**Kick-off: scissor jack for the tool kit of our customer's new large saloon**

The car comes with a spare wheel, so the driver needs a hand-cranked scissor jack to lift one corner. It will then lie in a damp boot for ten years, without care, and make perhaps a hundred lifts. We need 100,000 a year.

**Fixed by the car**
- The jack enters a pocket under the sill, 72 mm long along the car, 42 mm across and 12 mm deep.
- With a flat tyre the pocket is only 120 mm above the road. Folded, the jack may be 110 mm high at most.
- It must lift the pocket to 420 mm.
- The car's spring still helps at first. The load is 500 kg at 150 mm, 800 kg at 200 mm, and 1,000 kg from 250 mm up.
- The boot tray takes 650 x 160 mm.
- The kit's crank is carried over: 200 mm throw, with a hook of 10 mm round bar.

**What the driver needs**
- No more than 250 N on the crank.
- The load stays where the crank is let go.
- The jack stands firm on ground that slopes by 3 degrees in any direction.
- Operating and warning text can be read on the stowed jack. Allow a label of at least 80 x 24 mm.

**Mass and cost**
- 3.5 kg without the crank.
- 9 euros ex works, packed. Tooling is written off over three years, so count dies as well as grams.

**Our means**
We have turning and milling cells, a paint line, presses up to 400 tonnes, robot and resistance welding, cold headers, thread rolling and a tool room. Regular suppliers cover castings, forgings, plastics, heat treatment, bearings, springs, tube and standard fasteners.

The designer's answer:

## What the low start does to the screw

A scissor jack works hardest when it is nearly flat. At arm angle a, the screw pulls W / tan a and each arm carries W / (2 sin a). With 235 mm arms the saddle stands at 65.5 + 470 sin a mm, so the car's loads become:

| Height | Arm angle | Load | Screw pull |
|---|---|---|---|
| 150 mm | 10.4° | 4.9 kN | 26.8 kN |
| 200 mm | 16.6° | 7.8 kN | 26.3 kN |
| 250 mm | 23.1° | 9.8 kN | 23.0 kN |
| 420 mm | 49° | 9.8 kN | 8.5 kN |

The worst case is 150 mm, not full load. I rate the screw at 27 kN, which also allows 1,000 kg from 226 mm (20°) upward. Each arm then carries 9.81 / (2 sin 20°) = 14.3 kN.

Arms of 205 mm would just reach 420 mm at 60°. Arms of 235 mm reach 473 mm, which leaves 50 mm for a foot standing in a dip, and the folded jack still fits the tray.

## Getting 27 kN out of 250 N

I take friction as 0.12 in a greased thread. A Tr16 x 3 thread then needs 27 kN x 7.25 mm x tan(3.8° + 7.1°) = 38 N m, or 190 N on the crank. Whatever takes the thrust adds to that.

| Choice | Option | At the brief's limits | Result |
|---|---|---|---|
| Thrust | Right- and left-hand thread, two nuts | Two threads, 76 N m: 380 N | Too heavy |
| | One nut, greased plain washer | 38 + 36 N m: 370 N | Too heavy |
| | One nut, ball thrust bearing | About 195 N | Chosen |
| Lead | 4 mm | Lead angle 5.2°; runs back if friction falls to 0.08 (4.7°) | Unsafe |
| | 2 mm | 117 turns for the full stroke | Slow |
| | 3 mm | 3.8°, 78 turns; not a standard pitch for Tr16, so taps and rolls are made to order | Chosen |
| Teeth | Cut in the 2 mm arm walls alone | About 2.2 kN against 4.6 kN | Fails |
| | Arms of 4 mm sheet | About 4.3 kN, and over 1 kg more | Heavy, and still too weak |
| | 2 mm arms with welded tooth plates | About 8.7 kN at the foot, for some 0.2 kg | Chosen |

Under load the screw is in tension, so the car's weight cannot buckle it. Its shoulder pushes through the bearing on a plain trunnion at one elbow, and its thread pulls a nut trunnion at the other.

## Stopping the linkage from swaying

Foot, saddle and four arms on six pivots have three freedoms. The screw takes one. Two gear meshes take the others, one at the foot and one at the saddle.

On a 3° slope the load pushes sideways. At full height and 1,000 kg the lower mesh sees 9,810 x tan 3° x 407 / 40 = 5.2 kN, from 407 mm between upper and lower pins and 40 mm between the pin centres. Plates of 6 mm bring the lower teeth to 8 mm face. They also fill the foot to 0.3 mm a side, so no spacers are needed. A load on the saddle's edge puts 9,810 x 18 / 40 = 4.4 kN on the upper mesh. There 3 mm plates give a 5 mm face, which I estimate to yield at 5.4 kN. The lower mesh takes this load too: on a slope 5.2 + 4.4 = 9.6 kN, above its 8.7 kN. The saddle's top must be rounded across the car only, which keeps the load midway between the pins and still over both cheeks; cheeks and sill must be checked for the narrower contact.

The teeth of an arm's two walls are half a pitch apart. Two like arms therefore mesh when one is turned round, and each level needs one die instead of two. That choice comes from the cost target.

## Widths that follow from the bearing

The 34 mm bearing sits between the ears of the upper arm, so that arm is 35 mm inside and 39 mm outside. The lower arm nests around it at 43.6 mm. With the tooth plates the pack is 55.6 mm wide, and the foot's walls stand 56.2 mm apart.

The saddle's block is 65 x 36 mm to enter the pocket, but its cheeks must step in to the arms. Each carries 4.9 kN over an offset of 8.7 mm. In a cheek 36 mm wide and 4 mm thick that is up to 445 MPa in bending and 34 MPa in direct pressure, together 479 MPa, too much for S355, so the saddle alone is C45, hardened and tempered. To bear 1.5 times the load, 718 MPa, it is tempered to yield at no less than 720 MPa.

## Pieces and how they are made

| Piece | Material | Process and what it asks |
|---|---|---|
| Foot | S355, 2.5 mm | Drawn and trimmed, pin holes pierced last so that they line up |
| Arms, two of each | S355, 2 mm | Progressive die; bend radius 3 mm |
| Tooth plates, 4 + 4 | S355, 6 and 3 mm | Blanked; projection-welded in a jig on pin hole and tooth gap |
| Saddle | C45, 4 mm | Progressive die; inside bends 6 mm, then heat treatment |
| Pins, 2 + 2 | C10C | Cold-headed, riveted against a shoulder |
| Trunnions | 16MnCr5, unhardened | One headed blank for both; one tapped, one bored and milled flat |
| Lead screw | 23MnB4 drawn bar, 14.3 mm | Neck and shoulder upset, thread rolled; then quenched and tempered to yield at no less than 720 MPa, straightened, and reamed for the top stop |
| Drive eye | C10C | Cold-headed, MAG-welded to the screw |
| Seat ring | S355, 4 mm | Blanked flat; backs the bearing, which is wider than the trunnion's 21 mm flat |
| Labels, 2 | PET film | Die-cut |

Foot, arms and saddle are electrocoated, the arms after welding. Turned and headed parts and the seat ring are phosphated; that alone hardly holds off rust, so they must be oiled or waxed as well.

**Bought:** a shelled thrust bearing 17 x 34 x 12 mm with a static rating of 30 kN, a hardened dowel pin ISO 8734 6 x 24 and a spring pin ISO 8752 5 x 24. The dowel pin ends the lift at the nut. The spring pin pushes the elbows apart when the jack is folded without load.

## Closing the linkage around the screw

1. Weld the tooth plates to the arms. Nest the arms in pairs and stake a trunnion in each elbow.
2. Mesh the two halves, lower them into the foot, and rivet the lower pins.
3. Set the saddle on and rivet the upper pins.
4. Weld the eye to the screw. Slide on bearing and seat ring from the thread end.
5. Pass the screw through the plain trunnion and run it into the nut.
6. Press in the stop pins, the dowel pin through the foot's drain hole and the spring pin from above beside the plain trunnion.
7. Stick on the labels.

## Check against the brief

| Target | Verdict |
|---|---|
| Loads at each height | To be tested. Pull is 26.8 kN at most against a rating of 27 kN. |
| Folded 110 mm high, 650 x 160 mm | Met: 98 mm, 590 x 140 mm |
| Lift to 420 mm | Met: 473 mm |
| Pocket 72 x 42 x 12 mm | Met: 3.5 and 3 mm free on each side; the longer lugs begin 25 mm below the top |
| Crank hook, 10 mm | Met: 13 mm eye |
| 250 N on the crank | About 195 N at 27 kN with the crank in line. At 150 mm the screw is only 71 mm above the ground, so the 200 mm crank has to slant, which adds to that: to be tested. |
| Holds when let go | Met by calculation: lead angle 3.8°, friction angle 7.1°, and still 4.7° if friction falls to 0.08 |
| 3° slope | Missed with the load on the saddle's edge, else to be tested. The load line moves 25 mm at the ground, well inside the foot; tooth strength is an estimate. |
| Label | Met: 92 x 27 mm against 80 x 24 mm, facing up on each upper arm |
| Hundred lifts, ten years | To be tested, for wear of the thread and for rust in a damp boot |
| 3.5 kg | **Missed: about 3.9 kg.** Arms of 210 mm still reach 429 mm and save about 0.2 kg, but leave only 9 mm for a foot in a dip; a thinner foot, to be tested, must save the other 0.2 kg and what thicker trunnions add. |
| 9 euros | Not costed: to be worked out before release, with the dies spread over 300,000 jacks. Served by like arms and one trunnion blank; the screw's quench adds to it. |

Weak spots, all at 27 kN unless stated:

- The bearing has only 30 / 27 = 1.1 in hand, and its supplier must confirm the rating, and that it still turns after 1.5 times the load, 40.5 kN; if not, it must be larger.
- The screw is weakest at the top stop's 6 mm hole: 27,000 N / 77.4 mm² = 349 MPa, about 400 MPa with torsion. A hand-worked jack should bear 1.5 times its load, about 600 MPa here. I expect the drawn bar to yield near 420 MPa, which is 180 MPa short, so the screw is quenched and tempered to yield at no less than 720 MPa. The eye is welded on afterwards; the heat softens only the shoulder and the neck, where the pull makes no more than 27,000 / 227 = 119 MPa.
- The nut bends at an estimated 450 MPa and depends on the strength that cold forming gives it. It misses 1.5 times the load, 675 MPa, and needs a thicker barrel, sized on the measured yield of headed blanks; the plain trunnion, from the same blank and in like ears, grows with it.
- The thread's flanks carry about 52 MPa. That is high for steady use. The thicker barrel lengthens the thread and lowers it; whether the flanks then last a hundred lifts is open until tested.
- At the top stop with 1,000 kg on the jack, 250 N on the crank puts an estimated 16.3 kN on the pin. A 5 mm spring pin shears at 17.5 kN, and may begin to bend at about 240 N. With the jack empty the pin takes more of the crank's effort, and 250 N may shear a spring pin. This pin is therefore solid, hardened and 6 mm thick, which in like steel gives 17.5 x 28.3 / 12.6 = 39 kN and twice the strength in bending (21.2 against 10.7 mm³); its bending has to be tested.
- The folded stop, where the saddle's lugs meet the lower teeth, is not rated for load. If the empty jack is wound down hard against it, 250 N may shear the spring pin here too, so this pin must also become a solid 6 mm one.

The model below doesn't yet have the rounded saddle, the thicker trunnions, the solid folding pin, the shorter arms or the thinner foot. Nut, saddle, folding pin, mass and the missing costing hold up its release.

design.py (build123d, millimetres) builds the pieces and their assembly, and ends with product, the parts list, where each made piece names the folder of its shop programs. Its other words: bodies: what moves as one, the first standing still; joins: how the copies of a body hold; joints: a tree, each at 0 in the pose drawn; stops: copies that meet at the end of a range; loops: pins that close a linkage; couples: gears, screws, belts and cables; order: each copy with the way it comes from, and how far; show: about six seconds of the product at work; carries: the load of its use; yearly: how many are made in a year; spec: the ratings, loads, sizes and flows of such a product; lead: screwed in along its way.

FILE: design.py
"""Scissor car jack for 1,000 kg, folded: nut elbow toward -x, drive eye toward +x."""
from collections import namedtuple
from math import acos, asin, ceil, cos, degrees, pi, radians, sin, sqrt, tan

from build123d import *


# Linkage
RATED_N = 9810  # from a height of 226 (20 degrees) up; lower down, where the car still stands on its spring, 820 kg at 200 and 500 kg at 150
ARM_L = 235
FOLDED = 4  # angle of the arms
RAISED = 60  # lifts the saddle by 374
PIN_X = 20  # half the distance between two pins, and the pitch radius of the teeth
LOWER_PIN_Z = 28.5  # behind the lip of the foot
ELBOW_X = PIN_X + ARM_L * cos(radians(FOLDED))
ELBOW_Z = LOWER_PIN_Z + ARM_L * sin(radians(FOLDED))
UPPER_PIN_Z = 2 * ELBOW_Z - LOWER_PIN_Z
NUT_TRAVEL = 2 * ARM_L * (cos(radians(FOLDED)) - cos(radians(RAISED)))
SIDE_PLAY, HOLE_PLAY = 0.3, 0.3

# Pins: shouldered rivets
Pin = namedtuple("Pin", "d head_d tail_d")
UPPER_PIN = Pin(12, 14.5, 10)  # shank and tail
LOWER_PIN = Pin(12, 16, 10)
HEAD_H, HEAD_R = 2.5, 1
TAIL_SPREAD, HEAD_PLAY = 4, 0.2  # the far wall is riveted against the shoulder, so the arm isn't pinched

# Arms. At pin and elbow: depth is from the pivot to the back of the web, edge from the pivot to the flat wall's free edge.
# Starts are measured from the pin, shorts from the elbow.
SHEET, BEND_R = 2, 3
BEND_OUT = BEND_R + SHEET
Arm = namedtuple("Arm", "width pin pin_depth elbow_depth pin_edge elbow_edge edge_short ear_r web_start web_short web_holes barrel_side")
UPPER = Arm(39, UPPER_PIN, 16.5, 20, 13, 12, 35, 20, 9, 24, (33, 97), 1)
LOWER = Arm(UPPER.width + 2 * (SIDE_PLAY + SHEET), LOWER_PIN, 23, 17.5, 9, 15, 19, 20.5, 4, 20, (33,), -1)
EDGE_START, HUB_ANGLE = 15, 55  # where the straight edge begins, and where the wall leaves the hub
WEB_HOLE_D = 10
SLOT_X, SLOT_L, SLOT_W = 124, 156, 20  # lightens and drains the lower arm
TONGUE_W, TONGUE_L = 16, 10
LIP_ANGLE, LIP_L = 50, 4  # the lower arm's lip ends short of ear and teeth, so its wall stands higher at the pin
TEETH, SECTOR_TEETH, FIRST_TOOTH = 10, 3, -9  # stub teeth of module 4
PRESSURE_ANGLE, BACKLASH, TIP_R, ROOT_R, TIP_FILLET, ROOT_FILLET = 25, 0.3, 23, 16.3, 1, 1.5  # backlash of each sector

# Sectors: in place of flanges they widen the teeth to 8 and 5, and the lower ones centre the arms in the foot
LOWER_SECTOR_T, UPPER_SECTOR_T, SECTOR_BACK = 6, 3, 13

# Foot
FOOT_T, FOOT_L, FOOT_RIM = 2.5, 182, 11.5
FOOT_WAIST = LOWER.width / 2 + LOWER_SECTOR_T + SIDE_PLAY + FOOT_T
WAIST_X, FLARE_ANGLE, WAIST_R, CORNER_R = 38, 55, 20, 17
FOOT_CORNER = Vector(FOOT_L / 2, FOOT_WAIST + (FOOT_L / 2 - WAIST_X) * tan(radians(FLARE_ANGLE)))
RIDGE_X, RIDGE_Z, RIDGE_ANGLE, RIDGE_R, SKIRT_Z = 35, 42, 38, 20, 15.5  # underside of the lip
FLOOR_R, DRAW_R = 5, 5
FOOT_LIP_Y, FOOT_LIP_R, CORNER_LIP = 48, 30, 0.5
FIELD_CORNERS, FIELD_H, FIELD_R = [(47, 24), (78, 60)], 4, 11  # raised fields in the floor
DRAIN_D = 25
FORM_HALF = FOOT_L / 2 + 30

# Saddle; heights from its pins
SADDLE_T, SADDLE_R = 4, 6  # thick for the stepped cheeks, with the wide bends that C45 needs
SADDLE_L, SADDLE_W, SADDLE_H = 36, 65, 37  # the block enters the pad under the car's sill
SADDLE_GAP = UPPER.width + 2 * SIDE_PLAY
STEP_Z, STEP_ANGLE = 22, 60
LUG_X, LUG_TOP, LUG_BELOW, LUG_R = 33, 12, 10.2, 5

# Trunnions; lengths from the screw's axis
BARREL_D, BARREL_END, TRUNNION_EDGE, TRUNNION_FILLET = 28, 26, 0.8, 0.5
JOURNAL_D, STAKE_D, STAKE_H, NOSE_D, NOSE_H, CUP_D, CUP_DEPTH = 17, 21, 1.5, 15, 3.5, 9, 8
BARREL_SHOULDER = UPPER.width / 2 - SHEET - 0.2
JOURNAL_END = LOWER.width / 2 + 0.2
NOSE_END = JOURNAL_END + STAKE_H + NOSE_H
RECESS_L, RECESS_W, RECESS_DEPTH, RECESS_Z, RECESS_ANGLE = 16, 6, 1, -4, 25  # in the nut, outward of its top
NIBS, NIB_W, NIB_H, NIB_L, NOTCH_DEPTH = 6, 3, 1, 1.5, 0.6  # staked down from the rim of the barrel's end
SEAT_X, NECK_HOLE_D = 9, 17.5  # the plain trunnion's two flats, for seat ring and stop pin
STOP_X, STOP_D, SPOT_FACE_R = 10.5, 26, 0.8  # the nut's flat, which a stop pin meets

# Shelled thrust bearing, as sold for jacks: greased, and held together by the shell's lip.
# A full ring of 12 balls of 6.35 on a circle of 25 gives a static rating of 30 kN to ISO 76
BEARING_BORE, BEARING_D, BEARING_H, BEARING_EDGE, BORE_EDGE = 17, 34, 12, 1.2, 0.6
SHELL_T, SHELL_LIP, SHELL_GAP = 0.5, 2, 0.3
RING_D, RING_H = 33, 4  # the seat ring backs the whole race on the trunnion's narrow flat
BEARING_Z = SEAT_X + RING_H

# Stop pins: a solid dowel pin ISO 8734 6 x 24 ends the lift, a spring pin ISO 8752 5 x 24 spreads the elbows on the way down
STOP_PIN_D, STOP_PIN_L, STOP_PIN_WALL, STOP_PIN_TAPER, STOP_PIN_SLOT, END_PLAY = 5, 24, 1, 1, 0.6, 0.5
TOP_STOP_D, TOP_STOP_CHAMFER = 6, 0.5  # as long as the spring pin

# Lead screw, along z from the drive elbow
THREAD_D, LEAD, FLANK_ANGLE, GROOVE_W = 16, 3, 15, 1.02
CORE_D, OUTER_MOUTH_D, INNER_MOUTH_D = 12.5, 18, 17
SHANK_D, TIP_CHAMFER, RUN_OUT = 14.3, 1.5, 1  # the shank is the drawn 9/16 inch bar on which the thread is rolled, at its pitch diameter
NECK_D, NECK_Z, NECK_CHAMFER, NECK_R = BEARING_BORE, -3.5, 0.8, 0.4  # carries the bearing and runs in the plain trunnion
SHOULDER_D, SHOULDER_L, SHOULDER_R = 28, 6, 2
SHOULDER_Z = BEARING_Z + BEARING_H
SHOULDER_TOP = SHOULDER_Z + SHOULDER_L
TIP_Z = -2 * ELBOW_X - BARREL_D / 2
STOP_PIN_Z = (-2 * ELBOW_X + NUT_TRAVEL + STOP_X + TOP_STOP_D / 2, -SEAT_X - END_PLAY - STOP_PIN_D / 2)  # top stop, spring pin
THREAD_END = STOP_PIN_Z[0] - TOP_STOP_D / 2 - RUN_OUT
CRANK_ANGLE = 360 * NUT_TRAVEL / LEAD

# Drive eye: a ring whose flat is welded on the screw's shoulder, where it carries only the crank's torque
EYE_Z, EYE_D, EYE_HOLE_D, EYE_T, EYE_R, EYE_HOLE_R = 44, 33, 13, 9, 3.5, 2.5

LABEL_L, LABEL_W, LABEL_T, LABEL_R, LABEL_X = 92, 27, 0.2, 3, 156


def polar(r, angle):
    return Vector(r, 0).rotate(Axis.Z, angle)


def elbow_of(arm):
    """The elbow's centre on a wall whose pin lies at the origin and whose web runs along x."""
    rise = arm.elbow_depth - arm.pin_depth
    return Vector(sqrt(ARM_L**2 - rise**2), rise)


def slant_of(arm):
    """The angle between the web and the line from pin to elbow."""
    return degrees(asin(elbow_of(arm).Y / ARM_L))


def edge_of(arm):
    """The ends of a wall's straight free edge."""
    return Vector(EDGE_START, arm.pin_edge), elbow_of(arm) + Vector(-arm.edge_short, arm.elbow_edge)


def tooth():
    """An involute tooth that points along +x."""
    pitch_roll = radians(PRESSURE_ANGLE)
    base_r = PIN_X * cos(pitch_roll)

    def flank(r):
        roll = acos(base_r / r)
        half = pi / (2 * TEETH) - BACKLASH / (2 * PIN_X) + tan(pitch_roll) - pitch_roll - tan(roll) + roll
        return polar(r, degrees(half))

    with BuildSketch(mode=Mode.PRIVATE) as sketch:
        with BuildLine():
            Polyline((0, 0), (0, flank(base_r).Y), flank(base_r))
            ThreePointArc(flank(base_r), flank(PIN_X), flank(TIP_R))
            Line(flank(TIP_R), (flank(TIP_R).X, 0))
            mirror(about=Plane.XZ)
        make_face()
        fillet([v for v in sketch.vertices().group_by(Axis.X)[-1] if abs(v.Y) > 0.1], TIP_FILLET)
    return sketch.sketch


def hub(angle):
    """A hub with its teeth, of which the middle one points along the angle."""
    pitch = 360 / TEETH
    with BuildSketch(mode=Mode.PRIVATE) as sketch:
        Circle(ROOT_R)
        with PolarLocations(0, SECTOR_TEETH, -(SECTOR_TEETH - 1) * pitch / 2, SECTOR_TEETH * pitch):
            add(tooth())
        fillet([v for v in sketch.vertices() if abs(Vector(v).length - ROOT_R) < 0.01 and v.X > 0], ROOT_FILLET)
    return sketch.sketch.rotate(Axis.Z, angle)


def teeth_angle(arm, side):
    """Where a wall's middle tooth points. The teeth of the two walls lie half a pitch apart, so that like arms mesh."""
    return 180 + slant_of(arm) - FIRST_TOOTH - (SECTOR_TEETH - 1 + (side > 0)) * 180 / TEETH


def wall_outline(arm, side):
    """The flat of one side wall."""
    elbow, (edge_start, edge_end) = elbow_of(arm), edge_of(arm)
    base = BEND_OUT - arm.pin_depth
    reach = edge_end - elbow
    ear_top = elbow + reach.normalized().rotate(Axis.Z, -degrees(acos(arm.ear_r / reach.length))) * arm.ear_r
    with BuildSketch(mode=Mode.PRIVATE) as wall:
        add(hub(teeth_angle(arm, side)))
        Polygon((0, base), (elbow.X, base), ear_top, edge_end, edge_start, polar(ROOT_R, HUB_ANGLE), (0, 0), align=None)
        split(bisect_by=Plane.XZ.offset(-base), keep=Keep.BOTTOM)
        with Locations(elbow):
            Circle(arm.ear_r)
            Circle(((BARREL_D if side == arm.barrel_side else JOURNAL_D) + HOLE_PLAY) / 2, mode=Mode.SUBTRACT)
        Circle((arm.pin.d + HOLE_PLAY) / 2, mode=Mode.SUBTRACT)
    return wall.sketch


def channel(arm):
    """Web and both walls of an arm, open toward +z, with its pin on the y axis."""
    with BuildPart() as part:
        with BuildSketch(Plane.YZ.offset(arm.web_start)):
            with Locations((0, 2 * BEND_OUT - arm.pin_depth)):
                RectangleRounded(arm.width, 4 * BEND_OUT, BEND_OUT)
                RectangleRounded(arm.width - 2 * SHEET, 4 * BEND_OUT - 2 * SHEET, BEND_R, mode=Mode.SUBTRACT)
            split(bisect_by=Plane.XZ.offset(arm.pin_depth - BEND_OUT))
        extrude(amount=elbow_of(arm).X - arm.web_short - arm.web_start)
        for side in (-1, 1):
            with BuildSketch(Plane.XZ.offset(-side * arm.width / 2)):
                add(wall_outline(arm, side))
            extrude(amount=side * SHEET)
        with BuildSketch(Plane.XY.offset(-arm.pin_depth)):
            with Locations(*[(x, 0) for x in arm.web_holes]):
                Circle(WEB_HOLE_D / 2)
        extrude(amount=SHEET, mode=Mode.SUBTRACT)
    return part.part


def make_upper_arm():
    with BuildPart() as arm:
        add(channel(UPPER))
        with BuildSketch(Plane.XY.offset(-UPPER.pin_depth)):
            with Locations((UPPER.web_start, 0)):
                Rectangle(2 * TONGUE_L, TONGUE_W)
        extrude(amount=SHEET)
    return arm.part


def make_lower_arm():
    start, end = edge_of(LOWER)
    along = Vector(end.X - start.X, 0, end.Y - start.Y)
    with BuildPart() as arm:
        with BuildSketch(Plane((start.X, (LOWER.width - SHEET) / 2, start.Y), x_dir=(0, 1, 0), z_dir=along)):
            with BuildLine():
                bend = JernArc((0, 0), (0, 1), BEND_R + SHEET / 2, -LIP_ANGLE)
                PolarLine(bend @ 1, LIP_L, direction=bend % 1)
            trace(line_width=SHEET)
        extrude(amount=along.length)
        mirror(about=Plane.XZ)
        add(channel(LOWER))
        with BuildSketch(Plane.XY.offset(-LOWER.pin_depth)):
            with Locations((SLOT_X, 0)):
                SlotOverall(SLOT_L, SLOT_W)
        extrude(amount=SHEET, mode=Mode.SUBTRACT)
    return arm.part


def sector(pin, thickness):
    """A toothed plate with a flat back; its middle tooth points along +x."""
    with BuildPart() as plate:
        with BuildSketch() as outline:
            add(hub(0))
            split(bisect_by=Plane.YZ.offset(-SECTOR_BACK))
            fillet(outline.vertices().group_by(Axis.X)[0], LOWER_SECTOR_T / 2)
            Circle((pin.d + HOLE_PLAY) / 2, mode=Mode.SUBTRACT)
        extrude(amount=thickness / 2, both=True)
    return plate.part


def make_lower_sector():
    return sector(LOWER_PIN, LOWER_SECTOR_T)


def make_upper_sector():
    return sector(UPPER_PIN, UPPER_SECTOR_T)


def sector_places(arm, y):
    """Where an arm's two sectors lie on it, tooth on tooth."""
    return [Pos(0, side * y, 0) * Rot(90, 0, 0) * Rot(0, 0, teeth_angle(arm, side)) for side in (-1, 1)]


def bow_tie(points, radii):
    """A plan outline from the points of one quarter, mirrored both ways and rounded."""
    right = [(x, -y) for x, y in points] + points[::-1]
    with BuildSketch(mode=Mode.PRIVATE) as plan:
        Polygon(*right, *[(-x, -y) for x, y in right], align=None)
        for (x, y), r in zip(points, radii):
            fillet([v for v in plan.vertices() if abs(abs(v.X) - x) + abs(abs(v.Y) - y) < 0.01], r)
    return plan.sketch


def foot_tray():
    """The outside of the foot's wall, from above."""
    return bow_tie([(WAIST_X, FOOT_WAIST), (FOOT_CORNER.X, FOOT_CORNER.Y)], [WAIST_R, CORNER_R])


def foot_trim():
    """The foot's edge, from above: close to the wall at the corners, wide at the lips."""
    centre = FOOT_CORNER - Vector(CORNER_R, CORNER_R / tan(radians(45 - FLARE_ANGLE / 2)))
    r, reach = CORNER_R + CORNER_LIP, centre - Vector(RIDGE_X, FOOT_LIP_Y)
    slope, end = asin(reach.Y / reach.length) + asin(r / reach.length), centre.X + r
    return bow_tie([(RIDGE_X, FOOT_LIP_Y), (end, FOOT_LIP_Y + (end - RIDGE_X) * tan(slope))], [FOOT_LIP_R, r])


def foot_form(depth):
    """All that lies under the untrimmed foot's skin, taken so far into the sheet from its underside."""
    shift = depth * tan(radians(RIDGE_ANGLE / 2))
    skirt_x = RIDGE_X + shift + (RIDGE_Z - SKIRT_Z) / tan(radians(RIDGE_ANGLE))
    half = [(FORM_HALF, -SKIRT_Z), (FORM_HALF, SKIRT_Z + depth), (skirt_x, SKIRT_Z + depth), (RIDGE_X + shift, RIDGE_Z + depth)]
    with BuildPart() as pocket:
        with BuildSketch(Plane.XY.offset(depth)):
            add(foot_tray())
            offset(amount=-depth)
        extrude(amount=2 * RIDGE_Z)
        fillet(pocket.edges().group_by(Axis.Z)[0], FLOOR_R + FOOT_T - depth)
    with BuildPart() as form:
        with BuildSketch(Plane.XZ) as ridge:
            Polygon(*half, *[(-x, z) for x, z in reversed(half)], align=None)
            fillet(ridge.vertices().group_by(Axis.Y)[-1], RIDGE_R + depth)
            fillet([v for v in ridge.vertices() if abs(abs(v.X) - skirt_x) < 0.01], RIDGE_R - depth)
        extrude(amount=FORM_HALF, both=True)
        add(pocket.part, mode=Mode.SUBTRACT)
        fillet([e for e in form.edges(Select.NEW) if e.center().Z > SKIRT_Z - 1], DRAW_R + depth)
        with BuildSketch(Plane.XY.offset(depth)) as fields:
            Polygon(*[(x, -y) for x, y in FIELD_CORNERS], *FIELD_CORNERS[::-1], align=None)
            fillet(fields.vertices(), FIELD_R)
            offset(amount=(depth - FOOT_T) * tan(pi / 8))
            mirror(about=Plane.YZ)
        extrude(amount=FIELD_H, dir=(0, 0, 1), taper=45)
        floor, tops = form.faces().filter_by(Plane.XY).group_by(Axis.Z)[1:3]
        roots = [e for wire in floor[0].inner_wires() for e in wire.edges()]
        fillet(tops.edges(), FOOT_T + depth)
        fillet(roots, 2 * FOOT_T - depth)
    return form.part


def pin_holes(pin, z, reach):
    """Two pin holes: full size in the near wall, the tail's size in the far one."""
    with BuildPart(mode=Mode.PRIVATE) as holes:
        for d, way in ((pin.d, 1), (pin.tail_d, -1)):
            with BuildSketch(Plane.XZ):
                with Locations((-PIN_X, z), (PIN_X, z)):
                    Circle((d + HOLE_PLAY) / 2)
            extrude(amount=way * reach)
    return holes.part


def make_foot():
    with BuildPart() as foot:
        add(foot_form(FOOT_T))
        add(foot_form(0), mode=Mode.SUBTRACT)
        with BuildSketch():
            add(foot_trim())
        extrude(amount=2 * RIDGE_Z, both=True, mode=Mode.INTERSECT)
        with BuildSketch(Plane.XZ):  # the rim falls to its low ends
            Polygon((FOOT_L / 2 - CORNER_R / 3, FOOT_RIM), (FOOT_L, FOOT_RIM), (FOOT_L, RIDGE_Z), (RIDGE_X + CORNER_R, RIDGE_Z), align=None)
            mirror(about=Plane.YZ)
        extrude(amount=FOOT_L, both=True, mode=Mode.SUBTRACT)
        add(pin_holes(LOWER_PIN, LOWER_PIN_Z, FOOT_WAIST + 1), mode=Mode.SUBTRACT)
        Hole(DRAIN_D / 2)
    return foot.part


def saddle_line():
    """Corners of the middle of the saddle's sheet, from the top down one cheek."""
    wide, narrow = (SADDLE_W - SADDLE_T) / 2, (SADDLE_GAP + SADDLE_T) / 2
    low = STEP_Z - (wide - narrow) / tan(radians(STEP_ANGLE))
    return [(wide, SADDLE_H - SADDLE_T / 2), (wide, STEP_Z), (narrow, low), (narrow, -LUG_BELOW)]


def make_saddle():
    with BuildPart() as saddle:
        with BuildSketch(Plane.YZ):
            with BuildLine():
                FilletPolyline(*[(-y, z) for y, z in reversed(saddle_line())], *saddle_line(), radius=SADDLE_R + SADDLE_T / 2)
            trace(line_width=SADDLE_T)
        extrude(amount=LUG_X, both=True)
        with BuildSketch(Plane.XZ):
            with Locations((0, (LUG_TOP - LUG_BELOW) / 2)):
                RectangleRounded(2 * LUG_X, LUG_TOP + LUG_BELOW, LUG_R)
            Rectangle(SADDLE_L, SADDLE_H + 1, align=(Align.CENTER, Align.MIN))
        extrude(amount=SADDLE_W, both=True, mode=Mode.INTERSECT)
        add(pin_holes(UPPER_PIN, 0, SADDLE_W), mode=Mode.SUBTRACT)
    return saddle.part


def turned(profile):
    """A solid of revolution about z, from (radius, z) corners."""
    with BuildPart(mode=Mode.PRIVATE) as part:
        with BuildSketch(Plane.XZ):
            Polygon(*profile, align=None)
        revolve(axis=Axis.Z)
    return part.part


def rivet(pin, half, wall):
    """A pin as riveted through two walls whose outer faces lie at +-half; its head is on top."""
    spread, step, under = (pin.tail_d + TAIL_SPREAD) / 2, wall - half, half + HEAD_PLAY
    with BuildPart() as part:
        add(turned([(0, -half - HEAD_H), (spread, -half - HEAD_H), (spread, -half), (pin.tail_d / 2, -half), (pin.tail_d / 2, step),
                    (pin.d / 2, step), (pin.d / 2, under), (pin.head_d / 2, under), (pin.head_d / 2, under + HEAD_H), (0, under + HEAD_H)]))
        rims = part.edges().filter_by(GeomType.CIRCLE).sort_by(Axis.Z)
        fillet([rims[0], rims[-1]], HEAD_R)
    return part.part


def make_upper_pin():
    return rivet(UPPER_PIN, SADDLE_GAP / 2 + SADDLE_T, SADDLE_T)


def make_lower_pin():
    return rivet(LOWER_PIN, FOOT_WAIST, FOOT_T)

def trunnion():
    """A stepped pin: the barrel passes the large holes of the ears and the hollow journal the small ones; both ends are staked."""
    stake, nib_z = JOURNAL_END + STAKE_H, -JOURNAL_END - NIB_L
    with BuildPart() as part:
        add(turned([(0, -BARREL_END), (BARREL_D / 2, -BARREL_END), (BARREL_D / 2, BARREL_SHOULDER), (JOURNAL_D / 2, BARREL_SHOULDER),
                    (JOURNAL_D / 2, JOURNAL_END), (STAKE_D / 2, JOURNAL_END), (STAKE_D / 2, stake), (NOSE_D / 2, stake), (NOSE_D / 2, NOSE_END),
                    (CUP_D / 2, NOSE_END), (CUP_D / 2, NOSE_END - CUP_DEPTH), (0, NOSE_END - CUP_DEPTH)]))
        rims = part.edges().filter_by(GeomType.CIRCLE).group_by(Axis.Z)
        fillet(rims[0] + rims[-1], TRUNNION_EDGE)
        fillet(part.edges().filter_by_position(Axis.Z, BARREL_SHOULDER, BARREL_SHOULDER), TRUNNION_FILLET)
        fillet(part.edges().filter_by_position(Axis.Z, NOSE_END - CUP_DEPTH, NOSE_END - CUP_DEPTH), TRUNNION_FILLET)
        with BuildSketch(Plane.XY.offset(nib_z)):
            with PolarLocations(BARREL_D / 2, NIBS):
                Rectangle(2 * NIB_H, NIB_W)
        extrude(amount=NIB_L)
        with BuildSketch(Plane.XY.offset(nib_z)):
            with PolarLocations(BARREL_D / 2, NIBS):
                Rectangle(2 * NOTCH_DEPTH, NIB_W)
        extrude(amount=-BARREL_END, mode=Mode.SUBTRACT)
    return part.part


def make_nut_trunnion():
    """The thread's axis is x."""
    with BuildPart(mode=Mode.PRIVATE) as spot_face:
        with Locations(Plane.YZ.offset(STOP_X)):
            Cylinder(STOP_D / 2, BARREL_D, align=(Align.CENTER, Align.CENTER, Align.MIN))
        fillet(spot_face.edges().group_by(Axis.X)[0], SPOT_FACE_R)
    with BuildPart() as nut:
        add(trunnion())
        with Locations(Plane.ZY.offset(BARREL_D / 2)):
            CounterSinkHole(THREAD_D / 2, OUTER_MOUTH_D / 2, counter_sink_angle=90)
        add(spot_face.part, mode=Mode.SUBTRACT)
        with Locations(Plane.YZ.offset(STOP_X)):
            CounterSinkHole(THREAD_D / 2, INNER_MOUTH_D / 2, counter_sink_angle=90)
        with BuildSketch(Plane((0, 0, RECESS_Z), x_dir=(0, 0, 1), z_dir=polar(1, 90 + RECESS_ANGLE)).offset(BARREL_D / 2)):
            SlotOverall(RECESS_L, RECESS_W)
        extrude(amount=-RECESS_DEPTH, mode=Mode.SUBTRACT)
    return nut.part

def make_plain_trunnion():
    with BuildPart() as part:
        add(trunnion())
        with Locations(Plane.YZ):
            Hole(NECK_HOLE_D / 2)
        with BuildSketch(Plane.XZ):
            with Locations((SEAT_X, -BARREL_SHOULDER)):
                RectangleRounded(BARREL_D, 2 * BARREL_END, SPOT_FACE_R, align=Align.MIN)
            mirror(about=Plane.YZ)
        extrude(amount=BARREL_D, both=True, mode=Mode.SUBTRACT)
    return part.part


def thread_groove():
    """One turn of the trapezoidal groove about z, from z = 0 on the +x side."""
    root, rim = CORE_D / 2, THREAD_D / 2 + 0.2
    mouth = GROOVE_W + 2 * (rim - root) * tan(radians(FLANK_ANGLE))
    with BuildPart(mode=Mode.PRIVATE) as groove:
        with BuildLine():
            Helix(LEAD, LEAD, root)
        with BuildSketch(Plane.XZ):
            Polygon((root, -GROOVE_W / 2), (rim, -mouth / 2), (rim, mouth / 2), (root, GROOVE_W / 2), align=None)
        sweep(is_frenet=True)
    return groove.part


def make_lead_screw():
    r, shank, neck, rim = THREAD_D / 2, SHANK_D / 2, NECK_D / 2, SHOULDER_D / 2
    with BuildPart() as screw:
        add(turned([(0, TIP_Z), (r - TIP_CHAMFER, TIP_Z), (r, TIP_Z + TIP_CHAMFER), (r, THREAD_END), (0, THREAD_END)]))
        with Locations(*[(0, 0, TIP_Z + i * LEAD) for i in range(-1, ceil((THREAD_END - TIP_Z) / LEAD) + 1)]):
            add(thread_groove(), mode=Mode.SUBTRACT)
        with BuildSketch(Plane.XZ) as profile:
            Polygon((0, THREAD_END), (shank, THREAD_END), (shank, NECK_Z), (neck - NECK_CHAMFER, NECK_Z), (neck, NECK_Z + NECK_CHAMFER), (neck, SHOULDER_Z),
                    (rim, SHOULDER_Z), (rim, SHOULDER_TOP), (0, SHOULDER_TOP), align=None)
            fillet(profile.vertices().group_by(Axis.X)[-1].sort_by(Axis.Y)[-1], SHOULDER_R)
            fillet([v for v in profile.vertices() if (Vector(v) - (neck, SHOULDER_Z)).length < 0.01], NECK_R)
        revolve(axis=Axis.Z)
        for d, z in zip((TOP_STOP_D, STOP_PIN_D), STOP_PIN_Z):
            with Locations(Plane.XZ.shift_origin((0, 0, z))):
                Cylinder(d / 2, THREAD_D, mode=Mode.SUBTRACT)
    return screw.part


def make_drive_eye():
    """The flat faces -x."""
    with BuildPart() as eye:
        with BuildSketch(Plane.XZ) as section:
            with Locations(((EYE_D + EYE_HOLE_D) / 4, 0)):
                Rectangle((EYE_D - EYE_HOLE_D) / 2, EYE_T)
            fillet(section.vertices().group_by(Axis.X)[-1], EYE_R)
            fillet(section.vertices().group_by(Axis.X)[0], EYE_HOLE_R)
        revolve(axis=Axis.Z)
        split(bisect_by=Plane.YZ.offset(SHOULDER_TOP - EYE_Z))
    return eye.part


def make_stop_pin():
    with BuildPart() as pin:
        with Locations((0, 0, -STOP_PIN_L / 2)):
            Cylinder(STOP_PIN_D / 2, STOP_PIN_L)
            chamfer(pin.edges().filter_by(GeomType.CIRCLE), STOP_PIN_TAPER, STOP_PIN_WALL / 2)
            Cylinder(STOP_PIN_D / 2 - STOP_PIN_WALL, STOP_PIN_L, mode=Mode.SUBTRACT)
        with Locations((0, -STOP_PIN_D / 2, -STOP_PIN_L / 2)):
            Box(STOP_PIN_SLOT, STOP_PIN_D, STOP_PIN_L, mode=Mode.SUBTRACT)
    return pin.part


def make_top_stop():
    with BuildPart() as pin:
        with Locations((0, 0, -STOP_PIN_L / 2)):
            Cylinder(TOP_STOP_D / 2, STOP_PIN_L)
        chamfer(pin.edges().filter_by(GeomType.CIRCLE), TOP_STOP_CHAMFER)
    return pin.part


def make_seat_ring():
    with BuildPart() as ring:
        Cylinder(RING_D / 2, RING_H, align=(Align.CENTER, Align.CENTER, Align.MIN))
        Hole(NECK_HOLE_D / 2)
    return ring.part


def make_bearing_shell():
    """The bearing's fixed part: the housing race in its shell."""
    bore, r, lip = NECK_HOLE_D / 2, BEARING_D / 2, BEARING_D / 2 - SHELL_LIP
    with BuildPart() as shell:
        with BuildSketch(Plane.XZ) as section:
            Polygon((bore, 0), (r, 0), (r, BEARING_H), (lip, BEARING_H), (lip, BEARING_H - SHELL_T), (r - SHELL_T, BEARING_H - SHELL_T),
                    (r - SHELL_T, BEARING_H / 2), (bore, BEARING_H / 2), align=None)
            fillet(section.vertices().group_by(Axis.X)[-1], BEARING_EDGE)
        revolve(axis=Axis.Z)
    return shell.part


def make_bearing_race():
    """The bearing's turning part, stepped under the shell's lip."""
    bore, r, step = BEARING_BORE / 2, BEARING_D / 2 - SHELL_T - SHELL_GAP, BEARING_D / 2 - SHELL_LIP - SHELL_GAP
    under = BEARING_H - SHELL_T - SHELL_GAP
    with BuildPart() as race:
        with BuildSketch(Plane.XZ) as section:
            Polygon((bore, BEARING_H / 2), (r, BEARING_H / 2), (r, under), (step, under), (step, BEARING_H), (bore, BEARING_H), align=None)
            fillet(section.vertices().group_by(Axis.X)[0], BORE_EDGE)
        revolve(axis=Axis.Z)
    return race.part


def make_label():
    with BuildPart() as label:
        with BuildSketch():
            RectangleRounded(LABEL_L, LABEL_W, LABEL_R)
        extrude(amount=LABEL_T)
    return label.part


if __name__ == "__main__":
    lower_arm, upper_arm, lower_pin, upper_pin = make_lower_arm(), make_upper_arm(), make_lower_pin(), make_upper_pin()
    lower_sector, upper_sector, label = make_lower_sector(), make_upper_sector(), make_label()
    near, far, across = Rot(0, 0, 180), Location(), Rot(90, 0, 0)
    lower = Pos(PIN_X, 0, LOWER_PIN_Z) * Rot(0, slant_of(LOWER) - FOLDED, 0)
    upper = Pos(PIN_X, 0, UPPER_PIN_Z) * Rot(180, 0, 0) * Rot(0, slant_of(UPPER) - FOLDED, 0)
    elbow = Pos(ELBOW_X, 0, ELBOW_Z)
    on_screw = elbow * Plane.YZ.location
    outside, inside = sector_places(LOWER, (LOWER.width + LOWER_SECTOR_T) / 2), sector_places(UPPER, (UPPER.width - UPPER_SECTOR_T) / 2 - SHEET)
    assembly = Compound(children=[
        Location() * make_foot(),  # Foot-1
        *[end * lower * lower_arm for end in (near, far)],  # Lower arm
        *[end * upper * upper_arm for end in (near, far)],  # Upper arm
        Pos(0, 0, UPPER_PIN_Z) * make_saddle(),  # Saddle-1
        *[Pos(x, 0, LOWER_PIN_Z) * across * lower_pin for x in (-PIN_X, PIN_X)],  # Lower pin
        *[Pos(x, 0, UPPER_PIN_Z) * across * upper_pin for x in (-PIN_X, PIN_X)],  # Upper pin
        *[end * lower * place * lower_sector for end in (near, far) for place in outside],  # Lower sector
        *[end * upper * place * upper_sector for end in (near, far) for place in inside],  # Upper sector
        Pos(-ELBOW_X, 0, ELBOW_Z) * across * make_nut_trunnion(),  # Nut trunnion-1
        elbow * Rot(-90, 0, 0) * make_plain_trunnion(),  # Plain trunnion-1
        on_screw * make_lead_screw(),  # Lead screw-1
        elbow * Pos(EYE_Z, 0, 0) * across * make_drive_eye(),  # Drive eye-1
        on_screw * Pos(0, -STOP_PIN_L / 2, STOP_PIN_Z[0]) * across * make_top_stop(),  # Top stop-1
        on_screw * Pos(0, -STOP_PIN_L / 2, STOP_PIN_Z[1]) * across * make_stop_pin(),  # Stop pin-1
        on_screw * Pos(0, 0, SEAT_X) * make_seat_ring(),  # Seat ring-1
        on_screw * Pos(0, 0, BEARING_Z) * make_bearing_shell(),  # Bearing shell-1
        on_screw * Pos(0, 0, BEARING_Z) * make_bearing_race(),  # Bearing race-1
        *[end * upper * Pos(LABEL_X, 0, -UPPER.pin_depth - LABEL_T) * label for end in (near, far)],  # Label
    ])

PRESSING = {"material": "structural steel S355", "finish": "black paint"}
RIVET = {"material": "cold-heading steel C10C", "finish": "blackened steel", "set": True}
TRUNNION = {**RIVET, "material": "case-hardening steel 16MnCr5"}  # strong from cold forming and left unhardened, so thread and staked ends stay tough
BEARING = {"bought": "shelled thrust ball bearing for jacks 17 x 34 x 12, full complement, static 30 kN", "material": "bearing steel 100Cr6", "finish": "blackened steel"}
THREAD = {"d": THREAD_D, "pitch": LEAD}
NEAR_ELBOW, FAR_ELBOW = [-ELBOW_X, 0, ELBOW_Z], [ELBOW_X, 0, ELBOW_Z]

product = {
    "name": "Scissor car jack",
    "yearly": 100000,
    "pieces": {
        "Foot": {"folder": "foot", **PRESSING},
        "Lower arm": {"folder": "lower_arm", **PRESSING},
        "Upper arm": {"folder": "upper_arm", **PRESSING},
        "Saddle": {"folder": "saddle", **PRESSING, "material": "steel C45"},
        "Lower sector": {"folder": "lower_sector", **PRESSING},
        "Upper sector": {"folder": "upper_sector", **PRESSING},
        "Lower pin": {"folder": "lower_pin", **RIVET},
        "Upper pin": {"folder": "upper_pin", **RIVET},
        "Nut trunnion": {"folder": "nut_trunnion", **TRUNNION, "threads": [{"male": False, **THREAD, "from": [-BARREL_D / 2, 0, 0], "to": [STOP_X, 0, 0]}]},
        "Plain trunnion": {"folder": "plain_trunnion", **TRUNNION},
        "Lead screw": {"folder": "lead_screw", "material": "bolt steel 23MnB4", "finish": "blackened steel",
                       "threads": [{"male": True, **THREAD, "from": [0, 0, TIP_Z], "to": [0, 0, THREAD_END]}]},
        "Drive eye": {"folder": "drive_eye", "material": "cold-heading steel C10C", "finish": "blackened steel"},
        "Seat ring": {"folder": "seat_ring", "material": "structural steel S355", "finish": "blackened steel"},
        "Label": {"folder": "label", "material": "PET", "finish": "#8e8e96 plastic"},
        "Stop pin": {"bought": "slotted spring pin ISO 8752 5 x 24, heavy duty, 17.54 kN", "material": "spring steel", "finish": "oiled spring steel", "grams": 2.2},
        "Top stop": {"bought": "dowel pin ISO 8734 6 x 24, hardened", "material": "hardened steel", "finish": "blackened steel", "grams": 5.3},
        "Bearing shell": {**BEARING, "grams": 26},
        "Bearing race": {**BEARING, "grams": 26},
    },
    "bodies": {
        "foot": ["Foot-1"],
        "near lower": ["Lower arm-1", "Lower sector-1", "Lower sector-2"],
        "far lower": ["Lower arm-2", "Lower sector-3", "Lower sector-4"],
        "near upper": ["Upper arm-1", "Upper sector-1", "Upper sector-2", "Label-1"],
        "far upper": ["Upper arm-2", "Upper sector-3", "Upper sector-4", "Label-2"],
        "saddle": ["Saddle-1", "Upper pin-1", "Upper pin-2"],
        "nut": ["Nut trunnion-1"],
        "trunnion": ["Plain trunnion-1", "Seat ring-1", "Bearing shell-1"],
        "screw": ["Lead screw-1", "Drive eye-1", "Top stop-1", "Stop pin-1", "Bearing race-1"],
    },
    "joins": [  # the trunnions are staked too, but stay free to swivel in the ears
        *[[f"Lower pin-{i}", "Foot-1", "stake"] for i in (1, 2)],
        *[[f"Upper pin-{i}", "Saddle-1", "stake"] for i in (1, 2)],
        # three projection welds each, in a jig that takes the pin hole and a tooth gap of both pieces
        *[[f"{level} sector-{i}", f"{level} arm-{ceil(i / 2)}", "weld"] for level in ("Lower", "Upper") for i in (1, 2, 3, 4)],
        ["Drive eye-1", "Lead screw-1", "weld"],  # a MAG fillet on each side
        *[[pin, "Lead screw-1", "press"] for pin in ("Top stop-1", "Stop pin-1")],
        *[[f"Label-{i}", f"Upper arm-{i}", "glue"] for i in (1, 2)],
    ],
    "joints": [
        {"name": "far pin", "type": "hinge", "on": "foot", "moves": "far lower", "at": [PIN_X, 0, LOWER_PIN_Z], "axis": [0, -1, 0]},
        {"name": "near pin", "type": "hinge", "on": "foot", "moves": "near lower", "at": [-PIN_X, 0, LOWER_PIN_Z], "axis": [0, -1, 0]},
        {"name": "far elbow", "type": "hinge", "on": "far lower", "moves": "far upper", "at": FAR_ELBOW, "axis": [0, 1, 0]},
        {"name": "far saddle pin", "type": "hinge", "on": "far upper", "moves": "saddle", "at": [PIN_X, 0, UPPER_PIN_Z], "axis": [0, -1, 0]},
        {"name": "near saddle pin", "type": "hinge", "on": "saddle", "moves": "near upper", "at": [-PIN_X, 0, UPPER_PIN_Z], "axis": [0, -1, 0]},
        {"name": "swivel", "type": "hinge", "on": "far lower", "moves": "trunnion", "at": FAR_ELBOW, "axis": [0, 1, 0]},
        {"name": "nut swivel", "type": "hinge", "on": "near lower", "moves": "nut", "at": NEAR_ELBOW, "axis": [0, -1, 0]},
        # the eye is turned by a 200 mm crank from the car's tool kit, at the rated load with about 200 N at 20 degrees and 130 N at 30; it is left out
        {"name": "crank", "type": "screw", "on": "nut", "moves": "screw", "at": NEAR_ELBOW, "axis": [-1, 0, 0], "pitch": LEAD,
         "range": [0, CRANK_ANGLE]},  # the lead angle of 3.8 degrees is about half the friction angle at a friction of 0.12, so the screw locks itself
    ],
    "loops": [
        {"between": ["near upper", "nut"], "at": NEAR_ELBOW, "axis": [0, 1, 0]},
        # the neck runs in the trunnion's hole, and bears on the thrust bearing
        *[{"between": ["screw", "trunnion"], "at": [ELBOW_X + x, 0, ELBOW_Z], "axis": [1, 0, 0]} for x in (0, SEAT_X)],
    ],
    "couples": [
        {"follows": "near pin", "drive": "far pin", "ratio": -1, "between": ["Lower arm-1", "Lower arm-2"]},
        {"follows": "near saddle pin", "drive": "far saddle pin", "ratio": 1, "between": ["Upper arm-1", "Upper arm-2"]},
    ],
    "stops": [
        {"joint": "crank", "at": 0, "between": ["Saddle-1", "Lower arm-2"]},  # the lugs come down on the lower teeth
        {"joint": "crank", "at": CRANK_ANGLE, "between": ["Nut trunnion-1", "Top stop-1"]},
    ],
    "order": [
        *[{"group": f"{level} {i}", "steps": [{"put": [f"{level} arm-{i}"]},
                                              {"put": [f"{level} sector-{2 * i - 1}", f"{level} sector-{2 * i}"], "from": [3 - 2 * i, 0, 0], "travel": 50}]}
          for level in ("Lower", "Upper") for i in (1, 2)],
        {"group": "near half", "steps": [{"put": ["@Lower 1"]}, {"put": ["@Upper 1"], "from": [0, 0, 1], "travel": 50},
                                         {"put": ["Nut trunnion-1"], "from": [0, 1, 0], "travel": 60}]},
        {"group": "far half", "steps": [{"put": ["@Lower 2"]}, {"put": ["@Upper 2"], "from": [0, 0, 1], "travel": 50},
                                        {"put": ["Plain trunnion-1"], "from": [0, -1, 0], "travel": 60}]},
        {"group": "linkage", "steps": [{"put": ["@near half"]}, {"put": ["@far half"], "from": [1, 0, 0], "travel": 30}]},
        {"put": ["Foot-1"]},
        {"put": ["@linkage"], "from": [0, 0, 1], "travel": 60},
        {"put": ["Lower pin-1", "Lower pin-2"], "from": [0, -1, 0], "travel": 90},
        {"put": ["Saddle-1"], "from": [0, 0, 1], "travel": 40},
        {"put": ["Upper pin-1", "Upper pin-2"], "from": [0, -1, 0], "travel": 70},
        {"group": "spindle", "steps": [{"put": ["Lead screw-1"]}, {"put": ["Drive eye-1"], "from": [1, 0, 0], "travel": 20},
                                       {"put": ["Bearing shell-1", "Bearing race-1"], "from": [-1, 0, 0], "travel": 570},
                                       {"put": ["Seat ring-1"], "from": [-1, 0, 0], "travel": 570}]},
        {"put": ["@spindle"], "path": [[32, 0, 0], [520, 0, 0]], "lead": LEAD, "at": NEAR_ELBOW},
        {"put": ["Top stop-1"], "from": [0, 0, -1], "travel": 70},  # through the drain in the foot
        {"put": ["Stop pin-1"], "from": [0, 0, 1], "travel": 40},  # between the trunnion and the upper arm's web
        {"put": ["Label-1", "Label-2"], "from": [0, 0, 1], "travel": 20},
    ],
    "show": [{"move": {"crank": CRANK_ANGLE}, "seconds": 4, "steady": True}, {"move": {"crank": 0}, "seconds": 3, "steady": True}],
    "carries": [{"on": ["Saddle-1"], "newtons": RATED_N}],
    "spec": {"size": [590, 140, 98], "grams": 3900,
             "work": [{"drive": "crank", "by": "arm", "out": "far pin", "travel": RAISED - FOLDED}]},
}
